**Kick-off: palletizing robot for steel-parts trays**

Metalworking groups that run their own lines still move trays of steel parts by hoist between conveyor, dock and stack. They want a palletizing robot arm, delivered on its own stand with a tray gripper. They do their own repairs and pay for every stopped hour.

**What it must do**
- Payload 140 kg, tray included; reach 2,850 mm from its turning axis.
- Handle one tray: 762 x 457 mm, 40 mm deep, dry, with ends that bear 6 kN. It stands flat, so nothing can get under it.
- Serve tray floors from 0.6 to 2.0 m above the hall floor, at 2.2 m from the turning axis.
- Serve conveyors that slope up to 8 degrees toward or away from it.
- Work all round its stand: a full circle at 140 deg/s. Turn a tray at 420 deg/s.
- Set trays down within 1 mm.
- Hold tray and arm if power or air fails.

**Site**
- Stand and its cables within 1.6 x 1.6 m of floor; at most 2,200 kg complete.
- Dust and splashes, IP54. Air at 6 bar.
- The control cabinet is a separate project. It feeds 400 V three-phase motors and can limit motion in software.
- Tool face to ISO 9409-1-125-6-M10, so that customers can fit other tools.

**Repair**
- Two fitters change any motor within two hours.
- An overrun must not cost a large part.

**Making it**
- 600 a year, at a works cost of 35,000 euros.
- We are a sand foundry with a machine shop. Our only machine for parts over a metre long cannot drive a boring head, and we have no gear grinder. No mill of ours takes anything as large as a stand.

Please come back with a layout, the load cases and an honest list of weak spots.

# The design

**What the load does at full stretch**

The gripper will weigh about 48 kg, so 188 kg hangs on the flange. At full reach and 140 deg/s (2.44 rad/s) the tray feels 2.44² x 2.85 = 17 m/s² outward, which is more than gravity. That swing sizes the grip and the wrist. Weight sizes the shoulder.

**Two shoulder motors and a parallelogram**

With a motor at the elbow, the shoulder carries the load's whole moment: 188 x 9.81 x 2.6 m = 4.8 kN m, before any arm weight. I put both drives at the shoulder instead. One turns the lower arm (1,150 mm). The other turns a 400 mm crank, whose rear link sets the forearm's angle. The load then asks 1.8 kN m of the shoulder and 3.0 of the crank. With the arm's own weight I estimate worst cases of 5.3 and 4.1 kN m.

Both get the same 5 kW motor. At standstill it gives 32 N m x 201 x 0.86 = 5.5 kN m through the shoulder's reducer, and 4.7 through the crank's 171:1. A counterweight would relieve them, but balancing 5.3 kN m at half a metre takes 1,080 kg. The mass limit rules that out.

The software keeps crank and lower arm 24 to 123.2 degrees apart. Nearer to flat, the link force climbs: at 24 degrees, 4.1 kN m on the crank would make it 4.1 / (0.4 x sin 24) = 25 kN.

**A stand that puts the shoulder at two metres**

The shoulder sits 1,990 mm above the floor. At 2.2 m out, the forearm then points 63 degrees down for the lowest tray and 28 for the highest. Standing on the floor, the arm would need its forearm 15 degrees up, past its limit of 12.

The column is 590 mm pipe with a 9.53 mm wall. Under 17 kN m of tilt it bends by 0.13 mrad, or 0.4 mm at the tool. A 300 mm pipe of the same wall would be eight times as soft. Pipe and plates are mild steel, sawn, plasma-cut and welded. To save cost the top stays as rolled. The base stands on four picked shims and against three locating pins, so nothing has to go out for milling.

**Turning a full circle**

The waist reducer is hollow, and the harness rises through an 80 mm guard tube. It twists half a turn each way over about a metre, where an outside loop would wrap round the stand.

The motor's spur pair comes before the reducer. Its 0.24 mm of backlash at 132 mm radius, divided by 35.6, is 0.15 mm at full reach. Placed after the reducer, the same pair would cost 5 mm.

A fixed stop would take about 14 degrees out of the circle. A dog that swings 30 degrees each way gives them back. It meets a turned 40 mm sleeve in the turret, which bends in a run-away and is renewed for the price of a bar end. The peak torque is 7,750 N m. The load alone has 188 x 2.85² = 1,530 kg m², so full speed takes at least half a second.

**A wrist driven from the elbow**

Levelling rods would keep the flange plumb without a motor, but could not follow a sloping conveyor. So pitch is a powered axis, which makes five. Two 2 kW motors sit behind the elbow. At the wrist their 20 kg would add 340 N m to the crank. The price is a tube with a second shaft inside it, and mitre and spur gears at the wrist.

The tube turns at 2,000 rpm and the inner shaft at 2,900. Held only at its ends, the tube would whirl near 2,450. A steady bearing shortens the span to 1.32 m and lifts that to about 3,700.

- **Pitch:** the swing asks 140 x 17 x 0.376 m = 900 N m for the tray, plus the gripper's share. The drive gives 780 rated and 1,950 peak.
- **Flange:** the tray's inertia is about 9 kg m², against 1,230 N m peak.

**Gripping what nothing can get under**

Two angle jaws come down past the tray's ends and clamp it between rubber pads. Their lower edges stay 6 mm above the tray's floor. One jaw is fixed. The other runs on two profile rails and is drawn in by an 80 mm cylinder, which pulls 2,720 N at 6 bar. Counting 2,580 N and friction of 0.6, the pads hold 3,100 N against a weight of 1,370. Without air, pilot check valves keep the jaw shut only until the trapped air has leaked.

**Castings cut to suit the machines**

At 600 a year, sand castings from our own foundry serve the cost aim.

- Turret, lower arm, crank, link, elbow housing and wrist body are ductile iron. The base is cast iron.
- Forearm and wrist housing are A356, because iron of equal walls would weigh 2.6 times as much where it hurts most. They go out for heat treatment.
- The forearm is a tube, 1,525 mm long, between two short housings. The fine bearing bores lie in the housings, which our boring machine can take. One dowel at each end enters a hole and the other a slot, so scatter in their distance does no harm.
- Lower arm and link are each over a metre long, so their bearing seats are circle-milled in light cuts.
- Spur gears are hobbed and case-hardened here, then ground outside. The straight mitre gears are milled here and lapped in pairs outside.

Steel shafts and aluminium forearm grow differently, so the bearing at the elbow slides in its bore.

**Bought parts, cables and grease**

Motors with brakes and encoders, five cycloidal reducers, bearings, seals, cylinder and rails are bought. Two motor sizes cover five axes, which keeps the customer's spares few. The harness hangs in a U in the column, passes the waist, follows the lower arm in clamps and ends at the wrist motors. The tool's air and signal lines run inside the forearm, over cast bridges that keep them off the shaft. Each room with gears has a nipple and a plug.

**Building and mending it**

1. Weld and anchor the stand.
2. Join reducer, base and turret, and hoist them on as one.
3. Set crank and lower arm between the turret's cheeks, and fit their reducers and motors from outside.
4. Hang the elbow housing and pin the link, whose bearings were set on the bench.
5. Add the forearm with its finished wrist, then the wrist motors, harness and gripper.

Each motor sits outside on four screws. After a change, the axis is set again at a pair of reamed holes. Without its motor's brake the arm would fall. The repair instructions must therefore call for lower arm and forearm to be slung from a hoist until the new shoulder or crank motor is in.

**Check against the brief**

- **Payload:** missed in one case. A tray thrown toward the moving jaw, whose own 16 kg pull the same way, holds at 17 m/s² only up to about 90 kg. Heavier trays must swing with the fixed jaw outward, so the controller must allow loaded swings only that way round, which the cabinet project has yet to confirm. The friction of 0.6 is to be tested.
- **Tray's ends:** met. In a full-speed swing the fixed pad presses with 2,720 + (140 + 16) x 17 = 5.4 kN, of 6.
- **Reach:** met. The shoulder stands 250 mm out. With the lower arm 58 degrees from upright and the line from elbow to wrist 20.5 below level, the reach is 250 + 1,150 x sin 58 + 1,735 x cos 20.5 = 2,850 mm. That takes the software limit of 123.2 degrees; at 123 it would be 2 mm short.
- **Tray heights:** met. The forearm may point 100 degrees down, and crank and lower arm stand 92 and 80 degrees apart.
- **Slope:** met, 10 degrees.
- **Full circle:** met. At each half turn the swung dog still stands 80 x sin 30 - 34 = 6 mm clear of the sleeve.
- **Speeds:** met. The motors turn at 3,180 rpm of 4,000 at the waist and 3,590 of 5,000 at the flange.
- **Placing within 1 mm:** to be tested.
- **Power failure:** met. The brakes hold 42 x 201 = 8.4 kN m at the shoulder and 7.2 at the crank, against 5.3 and 4.1. The double solenoid valve stays as it was, so the jaw stays shut.
- **Air failure:** missed. The grip's holding time is to be tested, but trapped air leaks in the end, so before release the rod needs a spring-applied lock for at least 2,720 N, and room between cylinder and jaw to take it. Fully shut, the jaw leaves 6 mm of rod free there. How far the cylinder can move in toward the wrist has to be worked out. The thin pads spring back very little, so whether they still carry the tray after the lock's play is to be tested too.
- **Floor space:** met. The plate is 1,400 mm square and the cables bow less than 100 mm past it.
- **Mass:** met, at an estimated 1,968 kg of 2,200.
- **IP54 and motor change:** to be tested.
- **Air, voltage and tool face:** met, with 6 bar, 400 V and six M10 on 125 mm.
- **Overrun:** missed in part. The waist has its sleeve, but a run-away at full reach and speed brings at least 1/2 x 1,530 x 2.44² = 4.6 kJ. Whether the sleeve takes that, and what it passes on to the castings, has to be worked out before release. Buffers catch the lower arm both ways and the crank where it closes on the arm. Pitch, flange, the crank's own ends of travel and the parallelogram's widest opening rely on software alone, which is a weak spot. Before release, crank, parallelogram and pitch need buffered stops. Where these meet the castings, what load they put there, and what the flange's wound-up hose would break have to be worked out.
- **Cost:** not costed. The sum against 35,000 euros is due before release. The unmilled stand, own castings, shared motors and missing counterweight serve it.

Two more weak spots. At full reach the shoulder and crank need more than their continuous ratings at speed, 4.15 and 3.53 kN m, and a full-speed swing asks more than the pitch drive's 780 N m, so long work there must be tested for heat. Even at standstill the shoulder's 5.5 kN m is only 4% over my estimate, which must be redone from the parts' real weights. The waist bearing sees an estimated 17 kN m of tilt against 20.6 allowed, which the supplier must confirm.

The model still lacks the rod's lock and the room for it, and the buffered stops for crank, parallelogram and pitch.

design.py (build123d, millimetres) builds the pieces and their assembly, and ends with product, the parts list, where each made piece names the folder of its shop programs. Its other words: bodies: what moves as one, the first standing still; joins: how the copies of a body hold; joints: a tree, each at 0 in the pose drawn; stops: copies that meet at the end of a range; loops: pins that close a linkage; couples: gears, screws, belts and cables; followers: pushed along until they touch; order: each copy with the way it comes from, and how far; show: about six seconds of the product at work; stands: false if it is held, hung or bolted down; mounted: what a wall, door or bench holds; pushed: stays until it is moved on; yearly: how many are made in a year; spec: the ratings, loads, sizes and flows of such a product; drives: what moves each axis; tools: tool points with their payload; harnesses: wires and cables with their ends, holds and runs, cut to length. Part 1 of 5:

FILE: design.py
"""Five-axis palletizing robot, 140 kg payload and 2,850 reach, on its pedestal with a tray gripper."""

import math
from dataclasses import dataclass
from functools import cache

from build123d import *


# ---------------------------------------------------------------- axes
# The arm reaches toward -x. "Near" is the -y side, "far" the +y side.
PEDESTAL_HEIGHT = 1270
SHOULDER = (-250, 720)  # x and z, from the middle of the mounting face
ARM_LENGTH = 1150
CRANK_LENGTH = 400
FOREARM_LENGTH = 1730
FOREARM_RISE = 130  # of the forearm's axis over the elbow pivot
FLANGE_DROP = 220
ARM_LEAN = 22  # back from upright
FOREARM_DIP = 43.5  # below level
GRIPPER_TURN = -27

# ---------------------------------------------------------------- foundry and fasteners
DRAFT = 1.2
SLOPE = math.tan(math.radians(DRAFT))
STOCK = 4  # on cast faces that are machined
LEAD_IN = 0.6
PILOT_PLAY = 0.1  # on the large reducers
SHIM = 0.5  # picked at assembly to set a pair of taper roller bearings, or a mitre gear's backlash
GASKET, GASKET_FITTED = 1, 0.85
TIGHT = 0.015  # on a bearing ring that is pressed: k5, N7
TIGHT_IN_ALUMINIUM = 0.05  # which grows away from the ring as it warms
SEAL_LEAD_IN = (2.4, 6.6)  # DIN 3760, 20 degrees: radially and along the shaft
WASHERS = {8: (8.4, 16, 1.6), 10: (10.5, 20, 2)}  # ISO 7089, 300 HV: 205 MPa under a screw of grade 12.9
# Each axis is mastered at a pair of reamed holes, one to each side of the joint: by a pin through both, and at the wrist by a two-pin gauge
ZERO_PIN, WRIST_ZERO_PIN = 10, 6
PITCH = {4: 0.7, 5: 0.8, 6: 1, 8: 1.25, 10: 1.5, 12: 1.75, 16: 2, 20: 2.5, 25: 1.5, 50: 1.5}
TAP_DRILL = {4: 3.3, 5: 4.2, 6: 5, 8: 6.8, 10: 8.5, 12: 10.2, 16: 14, 20: 17.5, 25: 23.5}
CLEARANCE = {4: 4.5, 5: 5.5, 6: 6.6, 8: 9, 10: 11, 12: 13.5, 16: 17.5, 20: 24}
COUNTERBORE = {5: 10, 6: 11, 8: 14.5, 10: 17.5, 12: 20, 16: 26, 20: 42}
CAP_HEAD = {4: (7, 3), 5: (8.5, 4), 6: (10, 5), 8: (13, 6), 10: (16, 8), 12: (18, 10), 16: (24, 14), 20: (30, 17)}  # ISO 4762: head, key
DRILL_POINT = 0.3  # of the diameter, at 118 degrees

# The sides of a piece; each normal points out of it.
TOP = Plane.XY
BOTTOM = Plane((0, 0, 0), (1, 0, 0), (0, 0, -1))
NEAR = Plane.XZ
FAR = Plane((0, 0, 0), (1, 0, 0), (0, 1, 0))
REAR = Plane.YZ
FRONT = Plane((0, 0, 0), (0, -1, 0), (-1, 0, 0))
CENTRE = ((0, 0),)
ON_FLOOR = (Align.CENTER, Align.CENTER, Align.MIN)


def polar(r, angle, about=(0, 0)):
    return about[0] + r * math.cos(math.radians(angle)), about[1] + r * math.sin(math.radians(angle))


def ring_of(count, circle, start=0, about=(0, 0)):
    return [polar(circle / 2, start + 360 * k / count, about) for k in range(count)]


def corners_of(width, height, about=(0, 0)):
    return [(about[0] + u * width / 2, about[1] + v * height / 2) for u, v in ((1, 1), (-1, 1), (-1, -1), (1, -1))]


def through(side, origin):
    return Plane(origin, side.x_dir, side.z_dir)


# ---------------------------------------------------------------- motors and reducers
@dataclass(frozen=True)
class Motor:
    square: float
    flange: float
    length: float
    pilot: float
    circle: float
    screw: int
    shaft: float
    shoulder: float  # where the shaft begins, from the flange's face
    tip: float
    key: tuple  # DIN 6885: width, height over the shaft
    end_screw: int

    def screws(self, about=(0, 0), turn=0):
        return ring_of(4, self.circle, 45 + turn, about)


MAIN_MOTOR = Motor(174, 18, 232, 114.3, 200, 12, 35, 9, 79, (10, 3), 8)
WRIST_MOTOR = Motor(130, 12, 128, 110, 145, 8, 24, 24, 80, (8, 3), 6)


@dataclass(frozen=True)
class ShoulderDrive:
    """A cheek, with the cycloidal reducer and the motor plate in it. Heights run outward from the arm's middle plane."""

    side: Plane
    cheek_r: float
    cheek_in: float
    cheek_out: float
    case_d: float
    flange_d: float
    seat: float  # the face that the reducer's flange bears on
    nose: float  # how far the case reaches into the link
    case_screw: int
    case_count: int
    case_circle: float
    carrier_d: float
    carrier_screw: int
    carrier_circle: float
    plate_circle: float
    zero_angle: float  # of the mastering hole, between two of the plate's screws
    flange: float = 28
    plate: float = 28
    spigot: float = 6

    @property
    def bore(self):
        return self.flange_d + 5

    @property
    def case_screws(self):
        return ring_of(self.case_count, self.case_circle, 180 / self.case_count)

    @property
    def carrier_screws(self):
        return [polar(self.carrier_circle / 2, 90 * side + 12 * k - 18) for side in range(4) for k in range(4)]

    @property
    def plate_screws(self):
        return ring_of(14, self.plate_circle, 90)

    def zero_hole(self, turn=0):
        return [polar(self.plate_circle / 2, self.zero_angle + turn)]


SHOULDER_POINT = (SHOULDER[0], 0, SHOULDER[1])
ARM_DRIVE = ShoulderDrive(through(FAR, SHOULDER_POINT), 240, 174, 246, 325, 400, 148, 40, 16, 16, 362, 290, 16, 256, 438, 257)
CRANK_DRIVE = ShoulderDrive(through(NEAR, SHOULDER_POINT), 208, 165, 222, 274, 325, 124, 30, 12, 24, 300, 254, 12, 226, 364, 0)

# Waist: a hollow reducer, its carrier on the base and its case under the turret.
# It has the RV-320C frame, whose main bearings allow 20,580 N m of tilt and carry the turret alone
WAIST_FLOOR = 180
WAIST_FACE = 269
WAIST_TOP = 300
WAIST_CARRIER_D, WAIST_CASE_D, WAIST_FLANGE_D, WAIST_FLANGE = 330, 380, 440, 30
WAIST_CARRIER_SCREWS = ring_of(16, 270, 11.25)
WAIST_CASE_SCREWS = ring_of(24, 412, 7.5)
WAIST_MODULE, CENTRE_TEETH, WAIST_TEETH = 3, 88, 23
WAIST_MOTOR_ANGLE = 37
WAIST_MOTOR = polar(WAIST_MODULE * (CENTRE_TEETH + WAIST_TEETH) / 2, WAIST_MOTOR_ANGLE)
WAIST_MOTOR_FACE = 400
CENTRE_GEAR_SEAT = 322
CENTRE_GEAR_SCREWS = ring_of(6, 124)
GUARD_D, GUARD_SEAT, GUARD_TOP = 90, 142, 386
GUARD_SCREWS = ring_of(4, 110, 45)
WAIST_SEAL = (GUARD_D, 110, 12)
WAIST_SEAL_SEAT = 366
WAIST_ZERO = (215, -140)
DRAIN_PORT, DRAIN_D = (0, 146), 8  # under the carrier, between two of its screws: old grease leaves here

# Wrist: two reducers of one frame size. Heights run outward from the case's flange.
WRIST_CASE_D, WRIST_FLANGE_D, WRIST_FLANGE, WRIST_CARRIER_D, WRIST_CARRIER_END = 150, 196, 34, 128, 42
WRIST_CASE_SCREWS = ring_of(12, 170)
WRIST_CARRIER_SCREWS = ring_of(12, 106, 15)
PITCH_SEAT = 73
FLANGE_SEAT = 158
TOOL_SCREWS = ring_of(6, 125)  # ISO 9409-1-125-6-M10
TOOL_DOWEL = [polar(62.5, 90)]

# ---------------------------------------------------------------- base
BASE_FOOT = 40
BASE_PARTING = 20
BASE_BOLTS = corners_of(610, 464) + corners_of(500, 580)
RELIEF_WIDTH, RELIEF = 420, 10  # under the base, between its four feet
BASE_COVER_SCREWS = corners_of(664, 220) + corners_of(220, 629)
EYEBOLTS = corners_of(612, 574)
DATUM_FRONT, DATUM_NEAR, LOCATING_PIN = -340, -321, (20, 60)  # the base's datum faces are pushed against three pins in the pedestal
FRONT_DATUMS, NEAR_DATUM = (-250, 250), -270
LOCATING_PINS = [*((DATUM_FRONT - LOCATING_PIN[0] / 2, y) for y in FRONT_DATUMS), (NEAR_DATUM, DATUM_NEAR - LOCATING_PIN[0] / 2)]
BASE_TOP, BASE_WALL = 166, 15
# The deck is as thick as the reducer's boss is deep, and two ribs carry it into each corner's scoop
BASE_RIB, BASE_RIB_ANGLES = 14, [90 * corner + 45 + aside for corner in range(4) for aside in (-12, 12)]
BASE_RIB_OUTLINE = [(156, 146, 0), (156, GUARD_SEAT - STOCK, 0), (290, 22, 0), (340, 22, 0), (340, 146, 0)]
BOX_TOP = 204
PANEL = through(REAR, (500, 0, 112))
PANEL_SCREWS = corners_of(244, 146) + [(0, 73), (0, -73)]
DOG_PIVOT, DOG_SEAT = (355, 0), BOX_TOP - 1.7
DOG_NOSE, DOG_WIDTH, DOG_HEIGHT, DOG_SWING, DOG_BORE = 84, 28, 38.1, 30, 25
DOG_HUB = 37.5  # spot-faced, from the underside: however thick the plate is rolled, the dog swings free under its screw's head
# The stop sleeve stands in a bore of the turret. The drive's peak torque loads it to 180 MPa; a run-away at speed bends it, and it is then renewed.
STOP_PIN, STOP_D, STOP_SOCKET, STOP_REACH = (-275, 0), 40, 40, 50
DOG_PIN_D, DOG_PIN_LENGTH, DOG_PIN_DEPTH = 25, 60, 32  # the pins stand beside the dog's nose, so that the blow passes its pivot by
DOG_PINS = [polar((DOG_WIDTH + DOG_PIN_D) / 2, way * (90 - DOG_SWING), polar(DOG_NOSE - 12, way * (180 - DOG_SWING), DOG_PIVOT)) for way in (1, -1)]

# ---------------------------------------------------------------- buffers
# They catch the lower arm at both ends of its travel, and the crank where the forearm's weight closes it on the lower arm; the weight loads them to 6 MPa at most.
BUFFER_D, BUFFER_HEIGHT, BUFFER_STUD = 60, 20, (10, 14)
LEDGE, LEDGE_TILT, LEDGE_BUFFERS = (-348, 471), 14, [(0, y) for y in (-34, 28, 90)]
BUFFER_LEVER = 285  # along the lower arm, for its rear stop and for the crank's
STOP_BLOCK, STOP_BLOCK_HEIGHT, STOP_BLOCK_AHEAD = 70, 80, 95  # square, on the lower arm's far side
STOP_BLOCK_SCREWS = corners_of(36, 36)
ARM_AT_REAR_STOP = Pos(SHOULDER_POINT) * Rot(Y=57 - 90)  # seen from the turret
ARM_AT_CRANK_STOP = Rot(Y=-23)  # seen from the crank

# ---------------------------------------------------------------- elbow and rear link
FORK_GAP, FORK_FACE, HUB_FACE = 101, 161, 97  # each from the middle plane
ELBOW_BEARING = (60, 95, 27)  # 33012
ELBOW_BEARING_SEAT = 114
ELBOW_CAP_D = 170
ELBOW_CAP_SCREWS = ring_of(6, 135)
ELBOW_HUB_BORE, ELBOW_HUB_RELIEF = 62, 50
ELBOW_WASHER_T, ELBOW_SHAFT_SCREWS = 9.53, ring_of(3, 36)
CAP = 10
LINK_PLANE, LINK_WIDTH, EAR, EAR_GAP = -62, 58, 28, 5
CLEVIS = LINK_WIDTH / 2 + EAR_GAP + EAR  # half its width
LINK_BEARING = (40, 68, 19)  # 32008
SEAL_DISC = 0.3
PIN_D, PIN_NECK, PIN_HEAD, PIN_TIP = 32, 50, 108, 43
PIN_SCREWS = ring_of(4, 78, 45)
BUSH_END, BUSH_FLOAT = 53, 2  # the pin's tip stands in a bush that slides in the other ear

# ---------------------------------------------------------------- forearm: x runs back along its axis, from over the elbow pivot
ELBOW_PIVOT = (0, 0, -FOREARM_RISE)
ROOT_FACE, ROOT_CENTRE, ROOT_D, ROOT_FLANGE = 20, (0, 22), 212, 20
ROOT_SCREWS = ring_of(14, 188, 90, ROOT_CENTRE)
ROOT_DOWELS = ring_of(2, 188, 0, ROOT_CENTRE)
NECK_FACE, NECK_D, NECK_FLANGE = 185, 158, 18  # from the pitch axis
NECK_SCREWS = ring_of(12, 136, 15)
NECK_DOWELS = ring_of(2, 136)
# At each end of the forearm the near dowel enters a reamed hole, and the far one a slot, 8 E9 wide, that points at that hole
DOWEL_SLOT = (10, 8.04, 4.02)
TIP_FACE = FOREARM_LENGTH - NECK_FACE
HUMP, HUMP_TOP = (-1385, 0), 112
OUTLET_SCREWS = corners_of(130, 40)
FOREARM_PADS = [(x, y) for x in (-365, -525, -1125) for y in (-28, 28)]
FOREARM_PAD_TOP = 84
SPINE_Z, SPINE_WIDTH, SPINE_FACE = 36, 50, 66  # a faced strip along the far side, which carries the load past the hatches
HATCHES, HATCH_WINDOW = [(-620, -SPINE_Z), (-1010, -SPINE_Z)], [(25, 0, 9), (0, -50, 64), (-25, 0, 9), (0, 50, 64)]  # an oval, 68 x 28
HATCH_SCREWS = [(-46, 0), (46, 0)]  # at the ends of the window, where the stress is least
BRIDGES, BRIDGE_TOP = (-250, -450, -815), 44  # cast across the forearm, to keep the tool's lines off the shaft
ELBOW_MODULE, SHAFT_TEETH, MOTOR_TEETH = 2.5, 40, 32
WRIST_MOTOR_ANGLES = (139, 41)  # pitch, flange
WRIST_MOTORS = [polar(ELBOW_MODULE * (SHAFT_TEETH + MOTOR_TEETH) / 2, a) for a in WRIST_MOTOR_ANGLES]
WRIST_MOTOR_FACE = 175
STUB_BEARING, STUB_BEARING_SEAT = (50, 110, 27), 33  # 6310, free to slide in its bore as the aluminium forearm grows
STUB_SEAL, BAR_SEAL = (65, 110, 12), (20, 30, 7)  # they shut the elbow's gear room off from the forearm
# The tube turns at up to 2,000 rpm and the bars inside it at 2,900. With a steady bearing on the tube and three on the bars, the longest span, 1,320, whirls above 3,600.
STEADY, STEADY_BEARING, STEADY_FLANGE, STEADY_BORE = 455, (55, 72, 9), (100, 4), 68  # 6811, from the pitch axis, in a turned housing that stands out from the neck
BAR_STEADIES = (-1190, -712, -290)

# ---------------------------------------------------------------- wrist gearing
NECK_BEARING, NECK_BEARING_SEAT, NECK_SPACER = (50, 90, 20), 95, 35  # 6210
BEVEL_BEARING, BEVEL_BEARING_SEAT, BEVEL_SPACER = (20, 42, 12), 34, 14  # 6004
LEG_BEARING, LEG_SEAL = (55, 72, 9), (55, 72, 8)  # 6811, between a shoulder and the seal
BEVEL_MODULE, LARGE_BEVEL, SMALL_BEVEL = 3, (25, 13), (16, 9)  # teeth, face width
BARREL_NEAR, BARREL_FAR, BARREL_BORE = 52, 58, 84
LEG_BEARING_SEAT = BARREL_FAR - LEG_SEAL[2] - LEG_BEARING[2]
LEG_MODULE, LEG_TEETH, LEG_GEAR_WIDTH = 2, 26, 16
LEG_STEP = LEG_MODULE * LEG_TEETH
LEG_IN, SLEEVE_SEAT, LEG_FLOOR, LEG_FACE = 61, 72, 78, 107
SLEEVE_FLANGE_D = 76
SLEEVE_SCREWS = ring_of(4, 66, 45)
LEG_COVER_SCREWS = corners_of(76, 168, (0, LEG_STEP)) + [(-45, LEG_STEP), (45, LEG_STEP)]
BACKLASH = 0.04  # of the module, off each gear: 0.24 in the waist's mesh, which takes up 0.33 of centre distance; the flange's five meshes leave it 3 minutes of arc
# DIN 6885: width, height, length, depth in the shaft. The small key has square ends (form B), and bears the flange's peak torque at 68 MPa.
SMALL_KEY, LARGE_KEY = (6, 6, 22, 3.5), (10, 8, 18, 5)
BEVEL_HUB, BEVEL_END = BEVEL_BEARING_SEAT + 2 * BEVEL_BEARING[2] + BEVEL_SPACER, 96  # from the bevel's apex
BEVEL_KEY = (BEVEL_HUB + BEVEL_END) / 2
INPUT_REACH = 20  # of a wrist reducer's input sleeve, inward from its flange
LOCKNUT = 11
SOCKET_START, SOCKET_KEY, TUBE_START = 184, 207, 230  # from the pitch axis
COUPLING_LENGTH, BAR_D, BAR_KEY = 47, 20, 11.5
TUBE_END, PITCH_GEAR_SEAT, STUB_END, ROLL_GEAR_END, ELBOW_GEAR_WIDTH = -45, 95, 127, 150, 20  # in the forearm's x
BAR_BEARING = (20, 32, 7)  # 6804
IDLER_BEARING = (12, 32, 16)  # 3201

# ---------------------------------------------------------------- harness clamps
COLUMN_CLAMP, TRUNK_CLAMP, ARM_CLAMP, LINE_CLAMP, HOSE_CLAMP = (42, 62), (28, 62), (19, 45), (13, 45), (22, 45)  # bore, stand-off
BRACKET_T, BRACKET_BEND, BRACKET_STUD = 7.94, 12, 200
# The harness hangs in a U in the column, and rises from it along the waist's axis: over a metre of it stands there to take the twist.
WELL, WELL_D, WELL_SEAL, LOOP_DEPTH, LOOP_R = (85, 0), 360, (15, 13), 480, 115
BRACKET_X = -TRUNK_CLAMP[1] - BRACKET_T - BRACKET_BEND
BRACKET_SCREWS = [(-13, -20), (13, -20)]
GEAR_CASE_TOP = WAIST_SEAL_SEAT + WAIST_SEAL[2]
BOX_FLOOR, BASE_CLAMP = 34, (332, 0)
EARTH_RIB, BASE_EARTHS = through(REAR, (256, 72, 72)), [(-26, 0), (0, 0), (26, 0)]  # a milled face under the deck, toward the panel; its leads go to turret, panel and socket
EARTH_BAR, EARTH_BAR_SIZE, EARTH_BAR_PITCH, EARTH_BAR_SCREWS = (-142, 0), (10, 84, 12), 10, [(0, -36), (0, 36)]  # on the gear case
ARM_BACK, ARM_BACK_CLAMPS = 50, [(300, -30), (520, -100)]
ARM_SIDE, ARM_SIDE_CLAMP = 158, (850, -20)
ELBOW_SIDE, ELBOW_CLAMP = 140, (140, -30)
GLAND_FACE, GLAND = 78, (-95, -40)  # in the forearm's wide root
COLUMN_STUD = (0, 575)

# ---------------------------------------------------------------- pedestal and gripper
FLOOR_PLATE, FLOOR_PLATE_T = 1400, 25.4
TOP_PLATE, TOP_PLATE_T = 760, 38.1
FOOT_SHIM = 1.52  # picked from 0.3 to 3 for each foot, to bring the four into one plane within 0.2
COLUMN_D, COLUMN_WALL = 590, 9.53
GUSSET_REACH, GUSSET_HEIGHT, GUSSET_T = 280, 215, 15.88
ANCHORS = corners_of(1280, 1280) + ring_of(4, 1280)
SCANNER_BRACKET_T, SCANNER_BRACKET_Y = 4.76, -310
SCANNER_FOOT_HOLES = [(-102, -70), (102, -70)]
SCANNER_RISE = 45
SCANNER_SCREWS = corners_of(120, 60, (0, 140 + SCANNER_RISE))
RAIL, RAIL_WALL, RAIL_LENGTH, RAIL_GAP, RAIL_TOP = 50, 3, 830, 220, 10
FRAME_PLATE, FRAME_PLATE_T, VALVE_PLATE_T = 230, 12.7, 6.35
TRAY_LENGTH, TRAY_WIDTH = 762, 457  # a 30 x 18 inch tray, which is 40 deep and stands flat on its floor
JAW_HEIGHT, JAW_DEPTH, JAW_WALL = 40, 40, 6  # angle; with its lip on the tray, its lower edge stays 6 above the tray's floor
JAW_PAD_HEIGHT, JAW_PAD_T, JAW_PAD_CORNER = 25, 6, 3  # 60 Shore A
JAW_STROKE, JAW_SPARE = 80, 16  # open, the pads stand 826 apart; shut on a tray, the piston has some stroke to spare
TIE_FACE, MOVING_FACE = TRAY_LENGTH / 2 + JAW_PAD_T + JAW_WALL, 402
JAW_GRIPS = TIE_FACE - MOVING_FACE
JAW_SHUT = JAW_GRIPS - JAW_SPARE
JAW_OPEN = JAW_SHUT + JAW_STROKE


# ================================================================ features
@dataclass
class Facing:
    """A flat at the height floor; size is a diameter, or (width, height, corner radius)."""

    size: object
    top: float
    floor: float
    at: tuple = CENTRE


@dataclass
class Recess(Facing):
    """A pocket or a bore."""


@dataclass
class Seat(Recess):
    """An H7 bore."""


@dataclass
class Spigot(Recess):
    """A pilot of diameter size, left standing in a face that is cleared out to the diameter rim."""

    rim: float = 0


@dataclass
class BackFace(Spigot):
    """The back of a flange, at the height top; a disc cutter reaches round the rim and faces it in to the diameter size."""


@dataclass
class Drilled:
    d: float
    top: float
    floor: float
    at: tuple = CENTRE


@dataclass
class Sunk(Drilled):
    """A counterbore or spot face."""


@dataclass
class Reamed(Drilled):
    """An H7 hole for a dowel or pin."""


@dataclass
class Bored(Drilled):
    """A flat-bottomed H7 hole that lies too deep for an end mill: drilled, then fine-bored."""


@dataclass
class Tapped(Drilled):
    """A metric thread down to floor; the drill goes three pitches further."""

    @property
    def drilled_to(self):
        return self.floor - 3 * PITCH[self.d]


def turned(profile):
    """The solid of revolution about z whose half section is profile, [(r, z), ...]."""
    with BuildPart() as part:
        with BuildSketch(Plane.XZ):
            Polygon(*profile, align=None)
        revolve(axis=Axis.Z)
    return part.part


def cutter(cut):
    """What one feature takes away."""
    if isinstance(cut, Facing) and isinstance(cut.size, tuple):
        with BuildPart() as pocket:
            with BuildSketch(Plane.XY.offset(cut.floor)):
                width, height, r = cut.size
                SlotOverall(width, height) if height == 2 * r else RectangleRounded(width, height, r)
            extrude(amount=cut.top - cut.floor)
        return pocket.part
    r = (cut.size if isinstance(cut, Facing) else cut.d) / 2
    if isinstance(cut, BackFace):
        return turned([(r, cut.floor), (cut.rim / 2, cut.floor), (cut.rim / 2, cut.top), (r, cut.top)])
    if isinstance(cut, Spigot):
        return turned([(r, cut.floor), (cut.rim / 2, cut.floor), (cut.rim / 2, cut.top), (r - LEAD_IN, cut.top), (r, cut.top - LEAD_IN)])
    mouth, end = [(r, cut.top)], [(0, cut.floor)]
    if isinstance(cut, Seat):
        mouth = [(r + LEAD_IN, cut.top), (r, cut.top - LEAD_IN)]
    elif isinstance(cut, Tapped):
        core = TAP_DRILL[cut.d]
        end = [(core / 2, cut.floor), (core / 2, cut.drilled_to), (0, cut.drilled_to - DRILL_POINT * core)]
    elif type(cut) in (Drilled, Reamed):
        end = [(0, cut.floor - DRILL_POINT * cut.d)]
    return turned([(0, cut.top), *mouth, (r, cut.floor), *end])


def machine(sides):
    """Cuts the features of each (side, features) from the part that is being built."""
    tools = [side.location * Pos(*spot) * tool for side, cuts in sides for cut in cuts for tool in [cutter(cut)] for spot in cut.at]
    if tools:
        add(tools, mode=Mode.SUBTRACT)


def threads_of(sides):
    """The tapped holes among those features, as the product lists them."""
    return [
        {"male": False, "d": cut.d, "pitch": PITCH[cut.d], "from": side.from_local_coords((*spot, cut.top)), "to": side.from_local_coords((*spot, cut.floor))}
        for side, cuts in sides
        for cut in cuts
        if isinstance(cut, Tapped)
        for spot in cut.at
    ]


def belt(circles, inset=0):
    """The face inside a belt laid anticlockwise round circles (u, v, r); a negative r is a hollow, 0 a sharp corner."""
    circles = [(u, v, r - inset) for u, v, r in circles]
    pairs = list(zip(circles, circles[1:] + circles[:1]))
    normals = [math.degrees(math.atan2(b[1] - a[1], b[0] - a[0]) - math.asin((b[2] - a[2]) / math.dist(a[:2], b[:2]))) - 90 for a, b in pairs]
    edges = []
    for (a, b), arriving, leaving in zip(pairs, normals, normals[1:] + normals[:1]):
        edges.append(Edge.make_line(polar(a[2], arriving, a), polar(b[2], arriving, b)))
        if b[2]:
            sweep = (leaving - arriving) % 360 - (360 if b[2] < 0 else 0)
            edges.append(Edge.make_three_point_arc(*(polar(b[2], arriving + sweep * k / 2, b) for k in range(3))))
    return Face(Wire(edges))


def slab(side, circles, height, edge=0, slope=SLOPE):
    """A belt's outline drawn from the plane side to height, with draft, and rounded at its far edge."""
    with BuildPart() as part:
        loft([side * belt(circles), side.offset(height) * belt(circles, slope * abs(height))], ruled=True)
        if edge:
            fillet(part.faces().sort_by(Axis(side.origin, side.z_dir * height))[-1].edges(), edge)
    return part.part


def slabs(side, circles, height, edge=0, slope=SLOPE):
    """A slab to each side of a parting."""
    with BuildPart() as part:
        add([slab(side, circles, way * height, edge, slope) for way in (1, -1)])
    return part.part


def oblong(u0, u1, v0, v1, r):
    return [(u1 - r, v1 - r, r), (u0 + r, v1 - r, r), (u0 + r, v0 + r, r), (u1 - r, v0 + r, r)]


def centred(width, height, r):
    return oblong(-width / 2, width / 2, -height / 2, height / 2, r)


def barrel(axis, pull, profile, at=(0, 0, 0)):
    """A round body, [(r, height along axis), ...], that lies in the parting: its two ends are crowned for draft."""
    (r0, low), (r1, high), reach = profile[0], profile[-1], max(r for r, _ in profile) + 1
    low, high = low - r0 * SLOPE, high + r1 * SLOPE
    with BuildPart() as part:
        add(turned([(0, low - 1), (r0, low - 1), *profile, (r1, high + 1), (0, high + 1)]))
        with BuildSketch(Plane.XZ):
            fall = reach * SLOPE
            Polygon((0, low), (reach, low + fall), (reach, high - fall), (0, high), (-reach, high - fall), (-reach, low + fall), align=None)
        extrude(amount=reach, both=True, mode=Mode.INTERSECT)
    return Plane(at, pull, axis).location * part.part


def drum(axis, pull, d, low, high, at=(0, 0, 0)):
    return barrel(axis, pull, [(d / 2, low), (d / 2, high)], at)


def boss(side, spot, d, low, high):
    """A round boss or core print that stands along the pull; d is its size at the top."""
    return side.location * Pos(*spot) * turned([(0, low), (d / 2 + (high - low) * SLOPE, low), (d / 2, high), (0, high)])


def faired(rows, count):
    """Rows at even steps along x, on curves that pass through the given ones and never overshoot them."""
    rates = [[(v - u) / (b[0] - a[0]) for u, v in zip(a, b)] for a, b in zip(rows, rows[1:])]
    slopes = [rates[0], *([2 * p * q / (p + q) if p * q > 0 else 0 for p, q in zip(a, b)] for a, b in zip(rates, rates[1:])), rates[-1]]
    out = []
    for i in range(count):
        x = rows[0][0] + (rows[-1][0] - rows[0][0]) * i / (count - 1)
        k = max(j for j in range(len(rows) - 1) if rows[j][0] <= x)
        h = rows[k + 1][0] - rows[k][0]
        t = (x - rows[k][0]) / h
        weights = ((1 + 2 * t) * (1 - t) ** 2, t * t * (3 - 2 * t), h * t * (1 - t) ** 2, h * t * t * (t - 1))
        out.append([sum(w * v for w, v in zip(weights, ends)) for ends in zip(rows[k], rows[k + 1], slopes[k], slopes[k + 1])])
    return out


def limb(rows, pull, wall=0, count=16):
    """A smooth body along x through rows (x, y0, y1, z0, z1, upper corners' radius, lower corners' radius), drafted from a parting square to pull.
    With wall: the room inside it."""
    sections = []
    for x, y0, y1, z0, z1, upper, lower in faired(rows, count):
        y0, y1, z0, z1, upper, lower = y0 + wall, y1 - wall, z0 + wall, z1 - wall, upper - wall, lower - wall
        rounds = [(y1 - upper, z1 - upper, upper), (y0 + upper, z1 - upper, upper), (y0 + lower, z0 + lower, lower), (y1 - lower, z0 + lower, lower)]
        if pull == Z:
            a, b, c, d = [(y - way * abs(z) * SLOPE, z, r) for (y, z, r), way in zip(rounds, (1, -1, -1, 1))]
            outline = [(y1, 0, 0), a, b, (y0, 0, 0), c, d]
        else:
            a, b, c, d = [(y, z - way * abs(y) * SLOPE, r) for (y, z, r), way in zip(rounds, (1, 1, -1, -1))]
            outline = [(0, z1, 0), b, c, (0, z0, 0), d, a]
        sections.append(REAR.offset(x) * belt(outline))
    with BuildPart() as part:
        loft(sections)
    return part.part


X, Y, Z = (1, 0, 0), (0, 1, 0), (0, 0, 1)


# ================================================================ castings
# Each has its outside as it leaves the sand, its cores with their prints, and the cuts that finish it.


def base_outline(inset, fill=0):
    """Square, with a scoop at each corner for two bolts; fill makes the scoops shallower."""
    quarter = [(306, 150, 30), (275 + fill, 255 + fill, -70), (170, 291, 30)]
    return [(u * x, v * y, r - inset) for x, y in ((1, 1), (-1, 1), (-1, -1), (1, -1)) for u, v, r in quarter[:: x * y]]


DRAIN_SLANT, DRAIN_LENGTH = 15, 88
WAIST_DRAIN = Plane(Pos(*DRAIN_PORT, 156) * Rot(X=DRAIN_SLANT - 90)).offset(DRAIN_LENGTH)  # the plug's face, on the far side
DRAIN_BORE = Drilled(10, 0, -DRAIN_LENGTH - 7)
PANEL_SILL, PANEL_PRINT = 56, oblong(460, 540, -108, 108, 10)
PLATE_HOLES = [(-150, 78), (-150, 132)]  # in the near wall, for the rating plate


@cache
def base_outside():
    parting = TOP.offset(BASE_PARTING)
    with BuildPart() as part:
        add(slabs(parting, oblong(-342, 342, -323, 323, 36), BASE_PARTING + STOCK, 3))
        add(slab(parting, base_outline(0), BASE_TOP - BASE_PARTING, 18))
        add(slab(TOP.offset(BASE_FOOT + 2), base_outline(3, 12), 16, slope=1))  # blends each scoop into its foot
        add(slab(TOP.offset(BASE_TOP + 1), oblong(-5, 65, -335, -275, 11), -8), mode=Mode.SUBTRACT)  # step in the near edge
        add(turned([(0, 160), (232, 160), (205, WAIST_FLOOR + 6), (0, WAIST_FLOOR + 6)]))
        lean, mouth = math.tan(math.radians(DRAIN_SLANT)), WAIST_DRAIN.origin
        add(slab(TOP.offset(mouth.Z - 15), oblong(-22, 22, 190, mouth.Y + 15 * lean, 14), 29, 3, lean))  # pad for the drain plug
        add(slab(parting, oblong(245, PANEL.origin.X + 5.5, -152, 152, 20), BOX_TOP + 3 - BASE_PARTING, 8))  # connector box
    return part.part


@cache
def base_cores():
    parting = TOP.offset(BASE_PARTING)
    with BuildPart() as rib:
        add(slab(parting, oblong(140, 350, -BASE_RIB / 2, BASE_RIB / 2, 3), 130, slope=-SLOPE))
        extrude(NEAR * belt(BASE_RIB_OUTLINE), BASE_RIB, both=True, mode=Mode.INTERSECT)
    with BuildPart() as room:
        add([slab(parting, base_outline(BASE_WALL), GUARD_SEAT - STOCK - BASE_PARTING, 12), slab(parting, base_outline(BASE_WALL), -60)])
        add([Rot(Z=angle) * rib.part for angle in BASE_RIB_ANGLES], mode=Mode.SUBTRACT)
        add(boss(TOP, (0, 0), GUARD_D - 12, 130, 225))
        add(slab(TOP.offset(BOX_FLOOR), oblong(262, 482, -136, 136, 14), 146, 8))
        add(slab(TOP.offset(PANEL_SILL), PANEL_PRINT, 114, 6))
        add(slab(through(TOP, EARTH_RIB.origin).offset(-14), oblong(-22, 2.5, -40, 40, 4), 84, slope=-SLOPE), mode=Mode.SUBTRACT)
        add([boss(BOTTOM, spot, 52, -BOX_TOP, DOG_PIN_DEPTH + 16 - BOX_TOP) for spot in DOG_PINS], mode=Mode.SUBTRACT)
    return [room.part]


BASE_CUTS = [
    (BOTTOM, [
        Facing((700, 648, 30), STOCK + 1, 0),
        Facing((760, RELIEF_WIDTH, 30), 0, -RELIEF),
        Recess((60, 44, 11), 0, -80, [(-358, 0)]),  # locating notch
        Recess((24, 60, 11), 0, -BASE_FOOT - STOCK - 1, [(DATUM_FRONT - 12, y) for y in FRONT_DATUMS]),
        Recess((24, 108, 11), -56, -112, [(EARTH_RIB.origin.X + 12, -EARTH_RIB.origin.Y)]),
        Recess(130, -GUARD_SEAT + STOCK + 1, -GUARD_SEAT),
        Seat(GUARD_D, -GUARD_SEAT, -WAIST_FLOOR - 8),
        Sunk(COUNTERBORE[16], -GUARD_SEAT + STOCK + 1, -GUARD_SEAT, WAIST_CARRIER_SCREWS),
    ]),
    (Plane((0, 0, 0), Y, BOTTOM.z_dir), [
        Facing((720, RELIEF_WIDTH, 30), 0, -RELIEF),
        Recess((24, 60, 11), 0, -BASE_FOOT - STOCK - 1, [(DATUM_NEAR - 12, NEAR_DATUM)]),
    ]),
    (TOP, [
        Facing((300, 330, 20), BOX_TOP + STOCK, BOX_TOP, [(380, 0)]),
        Recess((24, 340, 11), BOX_TOP + STOCK, 100, [(PANEL.origin.X + 12, 0)]),  # the panel's face, half from each side
        Recess(424, WAIST_FLOOR + 14, WAIST_FLOOR + 4),
        Seat(WAIST_CARRIER_D, WAIST_FLOOR + 4, WAIST_FLOOR),
        Drilled(CLEARANCE[16], WAIST_FLOOR, GUARD_SEAT - 1, WAIST_CARRIER_SCREWS),
        Drilled(DRAIN_D, WAIST_FLOOR, 156, [DRAIN_PORT]),
        Sunk(COUNTERBORE[20], BASE_FOOT + STOCK + 1, BASE_FOOT, BASE_BOLTS + EYEBOLTS),
        Sunk(DOG_BORE, BOX_TOP, DOG_SEAT, [DOG_PIVOT]),
        Reamed(ZERO_PIN, BASE_TOP, BASE_TOP - 9, [WAIST_ZERO]),
    ]),
    (BOTTOM, [
        Recess((24, 340, 11), 0, -101, [(PANEL.origin.X + 12, 0)]),
        Drilled(CLEARANCE[20], 0, -BASE_FOOT - 1, BASE_BOLTS),
        Tapped(6, -GUARD_SEAT, -GUARD_SEAT - 14, GUARD_SCREWS),
        Tapped(8, -RELIEF, -BOX_FLOOR - 3, [BASE_CLAMP]),
    ]),
    (PANEL, [Tapped(6, 0, -11, PANEL_SCREWS)]),
    (EARTH_RIB, [Tapped(8, 0, -13, BASE_EARTHS)]),
    (WAIST_DRAIN, [Tapped(12, 0, -15), DRAIN_BORE]),
    (NEAR, [Tapped(5, 321, 313, PLATE_HOLES)]),
    (TOP, [Tapped(20, DOG_SEAT, 174, [DOG_PIVOT]), Reamed(DOG_PIN_D, BOX_TOP, BOX_TOP - DOG_PIN_DEPTH - 18, DOG_PINS), Tapped(20, BASE_FOOT, -5, EYEBOLTS)]),
    (BOTTOM, [Tapped(6, -RELIEF, -RELIEF - 12, BASE_COVER_SCREWS)]),
]


def make_base():
    with BuildPart() as part:
        add(base_outside())
        add(base_cores(), mode=Mode.SUBTRACT)
        machine(BASE_CUTS)
    return part.part


def buffer_seat(arm, y, z, drafted_from):
    """The cast face for a buffer that looks forward at the lower arm; its draft begins at the y drafted_from."""
    return Plane(arm * Pos(BUFFER_LEVER, y, z - (y - drafted_from) * SLOPE) * Rot(X=-DRAFT))


def buffer_holes(spots=CENTRE):
    return [Tapped(BUFFER_STUD[0], 0, -BUFFER_STUD[1] - 3, spots)]


LEDGE_FACE = Plane(Pos(LEDGE[0], 0, LEDGE[1]) * Rot(Y=-LEDGE_TILT))
LEDGE_OUTLINE = [(*polar(u, LEDGE_TILT, polar(v, LEDGE_TILT + 90, LEDGE)), r) for u, v, r in ((-170, 26, 26), (31, -8, -8), (27, -26, -8))]
HORN_TOP = STOP_BLOCK_AHEAD - STOP_BLOCK / 2 - BUFFER_HEIGHT
HORN = [(200, HORN_TOP - 10, 10), (180, -130, 10), (BUFFER_LEVER + BUFFER_D / 2, HORN_TOP - 6, 6)]  # on the far cheek
HORN_FACE = buffer_seat(ARM_AT_REAR_STOP, ARM_DRIVE.cheek_in + BUFFER_D / 2 + 1, HORN_TOP, ARM_DRIVE.cheek_in)
TRANSPORT_PAD = (81, -348)  # from the shoulder; on each cheek, for a fork pocket's bracket
BELLY = [(60, 670, 492), (-224, 378, 88)]
NEAR_CHEEK = [(150, 312, 20), (150, 418, 20), (250, 720, -282), (*SHOULDER, CRANK_DRIVE.cheek_r + 5), *BELLY]
FAR_CHEEK = [(112, 312, 20), (112, 352, 20), (70, 452, -66), (*SHOULDER, ARM_DRIVE.cheek_r + 5), *BELLY]
BETWEEN_CHEEKS = [*LEDGE_OUTLINE, (-299, 418, 26), (-225, 345, 40), (300, 328, 26), (300, 990, 26), (-520, 990, 26)]
CHEEK_FILLET = 24  # onto the ledge and the front wall
# The ribs before and behind each cheek's pocket carry its sideways bending.
NEAR_POCKET = [(-195, 365, 32), (-50, 365, 32), (-60, 530, 24), (-240, 478, 32)]
FAR_POCKET = [(-195, 365, 32), (-95, 365, 32), (-95, 504, 24), (*SHOULDER, -ARM_DRIVE.cheek_r), (-235, 446, 32)]
CHEEK_HOLE = (-135, 478)
CHEEK_PADS = NEAR.offset(CRANK_DRIVE.cheek_out - 8)  # on the near cheek
CHEEK_PAD_HOLES = [(-288, 468), (-262, 426)]
CHEEK_BUTTRESS, CHEEK_LUG = [(-30, 578, 8), (-14, 450, 10), (78, 448, 8)], [(-438, 624, 18), (-420, 588, 16)]
TRUNK_BRACKET_SCREWS = [(BRACKET_X + v, u) for u, v in BRACKET_SCREWS]
WAIST_NIPPLE, WAIST_VENT = (-100, -46), (-100, 46)


@cache
def cheek_pockets():
    cheeks = ((CRANK_DRIVE, NEAR_POCKET, 1), (ARM_DRIVE, FAR_POCKET, -1))
    return [slab(NEAR.offset(way * (drive.cheek_in - 1)), outline, way * (drive.cheek_out - drive.cheek_in - 20), 10) for drive, outline, way in cheeks]


def transport_pad(drive):
    return TRANSPORT_PAD[0], TRANSPORT_PAD[1] * drive.side.y_dir.Z

@cache
def turret_outside():
    with BuildPart() as part:
        add(slab(NEAR, NEAR_CHEEK, CRANK_DRIVE.cheek_out - 3, 12))
        add(slab(NEAR, FAR_CHEEK, 3 - ARM_DRIVE.cheek_out, 12))
        with BuildPart(mode=Mode.SUBTRACT) as between:
            extrude(NEAR.offset(-ARM_DRIVE.cheek_in) * belt(BETWEEN_CHEEKS), ARM_DRIVE.cheek_in + CRANK_DRIVE.cheek_in, dir=NEAR.z_dir)
            fillet(between.faces().filter_by(NEAR).edges(), CHEEK_FILLET)
        add(cheek_pockets(), mode=Mode.SUBTRACT)
        for drive in (CRANK_DRIVE, ARM_DRIVE):
            add(boss(drive.side, (0, 0), 2 * drive.cheek_r - 10, drive.cheek_out - 20, drive.cheek_out + STOCK))
            u, v = transport_pad(drive)
            add(slab(drive.side.offset(drive.cheek_out - 20), oblong(u - 99, u + 99, v - 20, v + 20, 10), 23))
        add(ARM_AT_REAR_STOP * slab(NEAR.offset(-ARM_DRIVE.cheek_in), HORN, -BUFFER_D - 5, 3))
        add(slab(NEAR.offset(CRANK_DRIVE.cheek_in), CHEEK_LUG, 24, 6))
        add(slab(CHEEK_PADS, oblong(-310, -240, 402, 492, 12), 15, 6))
        add([slab(CHEEK_PADS, outline, 11, 4) for outline in (CHEEK_BUTTRESS, oblong(14, 52, 322, 420, 8), oblong(-142, -102, 432, 448, 6))])
        add(slab(CHEEK_PADS.offset(8), oblong(86, 142, 339, 390, 10), -30, 4), mode=Mode.SUBTRACT)
        add(drum(Z, Y, 550, WAIST_FACE - STOCK, 308))
        add(slabs(NEAR, oblong(-385, -200, WAIST_FACE - 8, 288, 6), 120, 3))  # stop lug
        add(drum(Z, Y, STOP_D + 32, 280, WAIST_FACE + STOP_SOCKET + 34, (*STOP_PIN, 0)))
        add(drum(Z, Y, 324, 290, 378))  # gear case
        add(drum(Z, Y, 236, 290, WAIST_MOTOR_FACE + STOCK, (*WAIST_MOTOR, 0)))
    return part.part


@cache
def turret_cores():
    with BuildPart() as gear_room:
        seat = WAIST_CASE_D / 2 - STOCK
        add(barrel(Z, Y, [(seat, 215), (seat, WAIST_TOP - 2), (144, WAIST_TOP - 2), (144, 354), (136, 362), (49, 362), (49, 420)]))
        pilot = MAIN_MOTOR.pilot / 2 - STOCK
        add(barrel(Z, Y, [(86, 306), (86, 362), (pilot, 382), (pilot, 440)], (*WAIST_MOTOR, 0)))
    bores = [boss(d.side, (0, 0), d.bore - 3 * STOCK, d.cheek_in - 10, d.cheek_out + 30) for d in (CRANK_DRIVE, ARM_DRIVE)]
    holes = [boss(through(side, (CHEEK_HOLE[0], 0, CHEEK_HOLE[1])), (0, 0), 48, 150, 275) for side in (NEAR, FAR)]
    return [gear_room.part, *bores, *holes]


def cheek_cuts(drive):
    face, (u, v) = drive.cheek_out, transport_pad(drive)
    return drive.side, [
        Facing(2 * drive.cheek_r, face + STOCK + 1, face),
        Facing((230, 52, 26), face + STOCK + 1, face, [(u, v)]),
        Seat(drive.bore, face, drive.cheek_in - 1),
        Tapped(12, face, face - 28, drive.plate_screws + [(u + 50 * k - 75, v) for k in range(4)]),
        Reamed(ZERO_PIN, face, drive.cheek_in - 2, drive.zero_hole()),
    ]


TURRET_CUTS = [
    (BOTTOM, [
        Facing((630, 590, 40), 15 - WAIST_FACE, -WAIST_FACE, [(-15, 0)]),
        Seat(WAIST_CASE_D, -WAIST_FACE, -WAIST_TOP - 2),
        Tapped(12, -WAIST_FACE, -WAIST_FACE - 23, WAIST_CASE_SCREWS),
        Seat(STOP_D, -WAIST_FACE, -WAIST_FACE - STOP_SOCKET, [STOP_PIN]),
        Tapped(12, -WAIST_FACE - STOP_SOCKET, -WAIST_FACE - STOP_SOCKET - 23, [STOP_PIN]),
        Reamed(ZERO_PIN, -WAIST_FACE, -WAIST_FACE - 47, [(WAIST_ZERO[0], -WAIST_ZERO[1])]),
    ]),
    cheek_cuts(CRANK_DRIVE),
    cheek_cuts(ARM_DRIVE),
    (TOP, [
        Recess(228, WAIST_MOTOR_FACE + 8, WAIST_MOTOR_FACE, [WAIST_MOTOR]),
        Seat(MAIN_MOTOR.pilot, WAIST_MOTOR_FACE, WAIST_MOTOR_FACE - 12, [WAIST_MOTOR]),
        Recess(128, WAIST_MOTOR_FACE + 8, GEAR_CASE_TOP + 5),
        Recess((200, 124, 61), GEAR_CASE_TOP + 5, GEAR_CASE_TOP, [(-38, 0)]),
        Seat(WAIST_SEAL[1], GEAR_CASE_TOP, WAIST_SEAL_SEAT),
        Tapped(12, WAIST_MOTOR_FACE, WAIST_MOTOR_FACE - 22, MAIN_MOTOR.screws(WAIST_MOTOR, 45)),
        Tapped(6, GEAR_CASE_TOP, GEAR_CASE_TOP - 19, [*TRUNK_BRACKET_SCREWS, WAIST_NIPPLE, WAIST_VENT]),
        Recess((36, 100, 11), GEAR_CASE_TOP + 5, GEAR_CASE_TOP, [EARTH_BAR]),
        Tapped(5, GEAR_CASE_TOP, GEAR_CASE_TOP - 10, [(EARTH_BAR[0] + u, EARTH_BAR[1] + v) for u, v in EARTH_BAR_SCREWS]),
    ]),
    (LEDGE_FACE, buffer_holes(LEDGE_BUFFERS)),
    (HORN_FACE, buffer_holes()),
    (CHEEK_PADS, [Tapped(6, 15, 4, CHEEK_PAD_HOLES)]),
]


def make_turret():
    with BuildPart() as part:
        add(turret_outside())
        add(turret_cores(), mode=Mode.SUBTRACT)
        machine(TURRET_CUTS)
    return part.part


# Lower arm: x runs from the shoulder to the elbow, z forward.
# Only the gantry router takes it and the rear link; that cannot drive a boring head, so their seats are circle-milled in light cuts
ARM_WALL = 11
ARM_ROWS = [
    (-130, -98, 140, -50, 194, 26, 22),
    (100, -112, 141, -50, 202, 26, 22),
    (280, -110, 144, -50, 208, 28, 22),
    (450, -65, 151, -50, 205, 32, 22),
    (590, -46, 156, -50, 196, 32, 22),
    (720, -60, 158, -50, 182, 28, 22),
    (835, -100, 158, -54, 158, 24, 20),
    (960, -142, 158, -63, 126, 20, 20),
    (1060, -157, 158, -72, 104, 18, 18),
    (ARM_LENGTH, -158, 158, -78, 84, 18, 18),
]
# The prongs meet in a wide, thick crotch. Below it they are joined behind a groove in the arm's front, whose floor rises until it runs out.
CROTCH, CROTCH_R, CROTCH_WALL = 905, 77, 18
FORK = [(CROTCH, FORK_GAP - CROTCH_R, CROTCH_R), (1075, 250, 250 + FORK_GAP), (1400, 12 - FORK_GAP, 12), (1400, FORK_GAP - 12, 12)]
GROOVE_ROWS = [(420, -6, 20, 209, 12), (590, 6, 44, 150, 17), (720, -5, 64, 100, 28), (835, -32, 82, 58, 36), (925, -50, 92, 30, 38)]  # x, its two sides, floor, fillet
ARM_FOOT_R = ARM_DRIVE.flange_d / 2 - 2
ARCH_R, ARCH_FLOOR = 262, 62  # the crank turns in it
ARM_KNEE = [(205, 95, 8), (100, 95, 8), (115, 27, -60), (187, 10, 12)]  # carries the back wall onto the foot, in the corner of the mouth
ARM_WINDOWS = (400, 680)  # core prints on the far side
STOP_PAD = through(FAR, (BUFFER_LEVER, 155, STOP_BLOCK_AHEAD))


@cache
def lower_arm_arch():
    return NEAR.location * turned([(0, ARCH_FLOOR), (ARCH_R - 16, ARCH_FLOOR), (ARCH_R - 5, ARCH_FLOOR + 5), (ARCH_R, ARCH_FLOOR + 16), (ARCH_R + 8, 150), (0, 150)])


def lower_arm_knee():
    return slab(TOP.offset(ARM_WALL + 3 - ARM_BACK), ARM_KNEE, -ARM_WALL - 6, 2)


def lower_arm_groove(wall=0):
    """With wall: the room that it takes from the core."""
    sections = []
    for x, y0, y1, floor, r in faired(GROOVE_ROWS, 8):
        rim = floor + 200
        aside = (rim - floor - r) * SLOPE + wall
        sections.append(REAR.offset(x) * belt([(y1 + aside, rim, 0), (y0 - aside, rim, 0), (y0 + r, floor + r, r + wall), (y1 - r, floor + r, r + wall)]))
    with BuildPart() as groove:
        loft(sections)
    return groove.part


@cache
def lower_arm_outside():
    with BuildPart() as part:
        add(limb(ARM_ROWS, Z))
        add(drum(Y, Z, 178, -FORK_FACE - STOCK, FORK_FACE + STOCK, (ARM_LENGTH, 0, 0)))
        add(slabs(TOP, FORK, 220, slope=-SLOPE), mode=Mode.SUBTRACT)
        add(lower_arm_groove(), mode=Mode.SUBTRACT)
        add(slabs(TOP, oblong(-300, -82, -300, 300, 10), 220, slope=-SLOPE), mode=Mode.SUBTRACT)
        add(lower_arm_arch(), mode=Mode.SUBTRACT)
        add(drum(Y, Z, 2 * ARM_FOOT_R, 84, ARM_DRIVE.seat + STOCK))
        add(lower_arm_knee())
        pad = oblong(BUFFER_LEVER - 40, BUFFER_LEVER + 40, 126, STOP_PAD.origin.Y + 5, 6)  # for the stop block
        add([slab(TOP, pad, STOP_BLOCK_AHEAD + 42), slab(TOP, pad, -12)])
        with BuildPart():  # web from the foot to the arm's back
            add(slab(TOP, oblong(-20, 460, 92, 132, 10), -200))
            extrude(NEAR * belt([(0, 0, ARM_FOOT_R - 6), (420, -20, 20)]), 200, both=True, mode=Mode.INTERSECT)
    return part.part


@cache
def lower_arm_cores():
    with BuildPart() as room:
        add(limb(ARM_ROWS, Z, ARM_WALL))
        fork = [(CROTCH + ARM_WALL - CROTCH_WALL, *FORK[0][1:]), *FORK[1:]]
        add(slabs(TOP, [(u, v, r + ARM_WALL) for u, v, r in fork], 220, slope=-SLOPE), mode=Mode.SUBTRACT)
        add(lower_arm_groove(ARM_WALL), mode=Mode.SUBTRACT)
        add(drum(Y, Z, 184, -200, 200, (ARM_LENGTH, 0, 0)), mode=Mode.SUBTRACT)
        add(drum(Y, Z, 2 * (ARCH_R + 16), -200, ARM_WALL - ARCH_FLOOR), mode=Mode.SUBTRACT)
        add(drum(Y, Z, 2 * ARM_FOOT_R + 10, 80, 200), mode=Mode.SUBTRACT)
        add([slabs(TOP, oblong(-300, -83, *flank, 2), 220, slope=-SLOPE) for flank in ((-300, -42), (66, 300))], mode=Mode.SUBTRACT)  # its print narrows, to draw clear of the foot
        add(drum(Y, Z, 350, -38, 82))  # the mouth, in which the harness swings
        add([slab(FAR.offset(90), oblong(-100, 200, -z - 5, -z + 5, 3), -26) for z in (60, 115)], mode=Mode.SUBTRACT)  # its ribs
        add(lower_arm_knee(), mode=Mode.SUBTRACT)
        add(drum(Y, Z, 50, -112, 130, (980, 0, 0)))
        add([drum(Y, Z, 44, 100, 200, (x, 0, 0)) for x in ARM_WINDOWS])
    seat = drum(Y, Z, ARM_DRIVE.case_d - 2 * STOCK, ARM_DRIVE.seat - ARM_DRIVE.nose - 4, 215)
    eyes = [drum(Y, Z, ELBOW_BEARING[1] - 2 * STOCK, low, low + 140, (ARM_LENGTH, 0, 0)) for low in (-205, 65)]
    return [room.part, seat, *eyes]


def fork_cuts(side):
    return through(side, (ARM_LENGTH, 0, 0)), [
        Facing(186, FORK_FACE + 7, FORK_FACE),
        Seat(ELBOW_BEARING[1], FORK_FACE, FORK_GAP - 1),
        Tapped(6, FORK_FACE, FORK_FACE - 16, ELBOW_CAP_SCREWS),
    ]


LOWER_ARM_CUTS = [
    (FAR, [
        Facing(2 * ARM_FOOT_R + 12, ARM_DRIVE.seat + 9, ARM_DRIVE.seat),
        Seat(ARM_DRIVE.case_d, ARM_DRIVE.seat, ARM_DRIVE.seat - ARM_DRIVE.nose - 3),
        Tapped(16, ARM_DRIVE.seat, ARM_DRIVE.seat - 31, ARM_DRIVE.case_screws),
        Tapped(8, ARM_SIDE, ARM_SIDE - 15, [ARM_SIDE_CLAMP]),
        Reamed(ZERO_PIN, 143, 127, ARM_DRIVE.zero_hole(90)),  # in line with the cheek's when the arm stands upright
    ]),
    (STOP_PAD, [Facing(122, 7, 0), Tapped(16, 0, -32, STOP_BLOCK_SCREWS)]),
    (BOTTOM, [Tapped(8, ARM_BACK + 1, ARM_BACK - 15, ARM_BACK_CLAMPS)]),
    fork_cuts(FAR),
    fork_cuts(NEAR),
]


def make_lower_arm():
    with BuildPart() as part:
        add(lower_arm_outside())
        add(lower_arm_cores(), mode=Mode.SUBTRACT)
        machine(LOWER_ARM_CUTS)
    return part.part


def clevis_cuts(pin, head, other):
    """For a link pin at x and z of pin, whose head lies on the side head."""
    middle = (pin[0], LINK_PLANE, pin[1])
    inner = CLEVIS - EAR
    return [
        (through(head, middle), [
            Recess(PIN_HEAD + 14, CLEVIS + STOCK + 1, CLEVIS),
            Seat(PIN_NECK, CLEVIS, inner - 1),
            Bored(PIN_NECK, 1 - inner, -BUSH_END - BUSH_FLOAT),
            Tapped(6, CLEVIS, CLEVIS - 16, PIN_SCREWS),
        ]),
        (through(other, middle), [Sunk(26, CLEVIS + STOCK + 1, BUSH_END)]),
    ]


# Crank: x runs from the shoulder to the link pin.
CRANK_PARTING = NEAR.offset(CRANK_DRIVE.seat - 14)
CRANK_OUTLINE = [(0, 0, 176), (262, -188, -130), (CRANK_LENGTH, 0, 58), (262, 174, -130)]
CRANK_SLOT = oblong(CRANK_LENGTH - 62, CRANK_LENGTH + 90, -95, 95, 10)
CRANK_PAD_TOP = -ARM_BACK - BUFFER_HEIGHT
CRANK_PAD_FACE = buffer_seat(ARM_AT_CRANK_STOP, -40, CRANK_PAD_TOP, CRANK_PARTING.origin.Y)


@cache
def crank_outside():
    with BuildPart() as part:
        add([slab(CRANK_PARTING, CRANK_OUTLINE, 7, 3), slab(CRANK_PARTING, CRANK_OUTLINE, -20, 3)])
        add(slab(CRANK_PARTING, [(u, v, r - 10) for u, v, r in CRANK_OUTLINE], 14 + STOCK))
        add(slab(CRANK_PARTING.offset(-16), [(0, 0, 168), (250, -172, -120), (300, 0, 42), (250, 158, -120)], -24, 10))
        add(slab(CRANK_PARTING.offset(-16), [(CRANK_LENGTH, 0, 52), (322, -4, 42)], -98, 8))
        pad = oblong(BUFFER_LEVER - 37, BUFFER_LEVER + 37, CRANK_PAD_TOP - 44, CRANK_PAD_TOP, 6)  # for the buffer
        add([ARM_AT_CRANK_STOP * slab(CRANK_PARTING, pad, height, 2) for height in (4, -104)])
    return part.part


@cache
def crank_cores():
    slot = slab(NEAR.offset(CLEVIS - EAR - LINK_PLANE), CRANK_SLOT, 2 * (EAR - CLEVIS))
    seat = boss(NEAR, (0, 0), CRANK_DRIVE.case_d - 2 * STOCK - 2, CRANK_DRIVE.seat - CRANK_DRIVE.nose - 5, CRANK_DRIVE.seat + 35)
    return [slot, seat]


CRANK_CUTS = [
    (NEAR, [
        Facing((650, 360, 30), CRANK_DRIVE.seat + STOCK + 1, CRANK_DRIVE.seat, [(142, 0)]),
        Recess((24, 70, 11), CRANK_DRIVE.seat, CRANK_DRIVE.seat - 36, [(-CRANK_OUTLINE[0][2] - 10, 0)]),  # where the runner was
        Seat(CRANK_DRIVE.case_d, CRANK_DRIVE.seat, CRANK_DRIVE.seat - CRANK_DRIVE.nose - 3),
        Tapped(12, CRANK_DRIVE.seat, CRANK_DRIVE.seat - 25, CRANK_DRIVE.case_screws),
        Reamed(ZERO_PIN, CRANK_DRIVE.seat, CRANK_DRIVE.seat - 14, CRANK_DRIVE.zero_hole()),  # in line with the cheek's when the crank lies level
    ]),
    *clevis_cuts((CRANK_LENGTH, 0), NEAR, FAR),
    (CRANK_PAD_FACE, buffer_holes()),
]


def make_crank():
    with BuildPart() as part:
        add(crank_outside())
        add(crank_cores(), mode=Mode.SUBTRACT)
        machine(CRANK_CUTS)
    return part.part


# Rear link: x runs from pin to pin; it is bowed to the rear, clear of the lower arm.
LINK_OUTLINE = [(0, 0, 52), (235, 70, 220), (ARM_LENGTH - 235, 70, 220), (ARM_LENGTH, 0, 52), (ARM_LENGTH - 200, 128, -160), (200, 128, -160)]


@cache
def rear_link_outside():
    half = LINK_WIDTH / 2
    with BuildPart() as part:
        add(slabs(NEAR, LINK_OUTLINE, half - 1, 7))
        add(slab(NEAR.offset(half), oblong(215, ARM_LENGTH - 235, -133, -49, 36), -9, 6), mode=Mode.SUBTRACT)
        add(slab(NEAR.offset(-half), oblong(215, ARM_LENGTH - 235, -133, -49, 36), 28, 6), mode=Mode.SUBTRACT)
        add([boss(side, (x, 0), 92, 10, half + 3) for side in (NEAR, FAR) for x in (0, ARM_LENGTH)])
    return part.part


@cache
def rear_link_cores():
    return [NEAR.location * Pos(x, 0) * turned([(0, -55), (29, -55), (30.5, 0), (29, 55), (0, 55)]) for x in (0, ARM_LENGTH)]


REAR_LINK_CUTS = [(NEAR, [Recess((24, 50, 11), LINK_WIDTH / 2, -LINK_WIDTH / 2, [(-LINK_OUTLINE[0][2] - 10, 0)])])]  # where the runner was
REAR_LINK_CUTS += [
    (through(side, (x, 0, 0)), [Facing(100, LINK_WIDTH / 2 + STOCK, LINK_WIDTH / 2), Seat(LINK_BEARING[1] - TIGHT, LINK_WIDTH / 2, LINK_WIDTH / 2 - LINK_BEARING[2])])
    for side in (NEAR, FAR)
    for x in (0, ARM_LENGTH)
]


def make_rear_link():
    with BuildPart() as part:
        add(rear_link_outside())
        add(rear_link_cores(), mode=Mode.SUBTRACT)
        machine(REAR_LINK_CUTS)
    return part.part


ELBOW_ROWS = [
    (-40, -107, 107, -85, 129, 103, 103),
    (15, -108, 108, -85, 129, 100, 103),
    (75, -134, 134, -82, 128, 62, 120),
    (125, -ELBOW_SIDE, ELBOW_SIDE, -80, 128, 34, 96),
    (195, -ELBOW_SIDE, ELBOW_SIDE, -80, 128, 26, 84),
]
VALVE_PAD, VALVE_PAD_FACE = (48, 87), 146
ELBOW_VENT, ELBOW_TOP = (145, 0), 126
ELBOW_NIPPLE = Plane(Pos(ELBOW_PIVOT) * Rot(Y=143) * Pos(-54, 40, 65.3) * Rot(X=-DRAFT))  # under the gear room's sump: new grease drives the old up past the gears to the plug
TAIL_PIN = (CRANK_LENGTH, -FOREARM_RISE)
TAIL = [(*TAIL_PIN, 57), (385, -92, 26), (215, -22, -30), (150, -50, 22), (160, -100, 26), (290, -70, 116)]
TAIL_ROOT = [(70, -130, 16), (128, -176, -50), (200, -132, 16), (140, -80, 16)]  # blends the tail's underside into the hub
TAIL_SLOT = [(*TAIL_PIN, 70), (255, -225, 12), (490, -225, 12), (490, -40, 12), (420, -40, 12)]
TAIL_POCKET = [(212, -110, 9), (254, -134, 9), (280, -108, 9)]
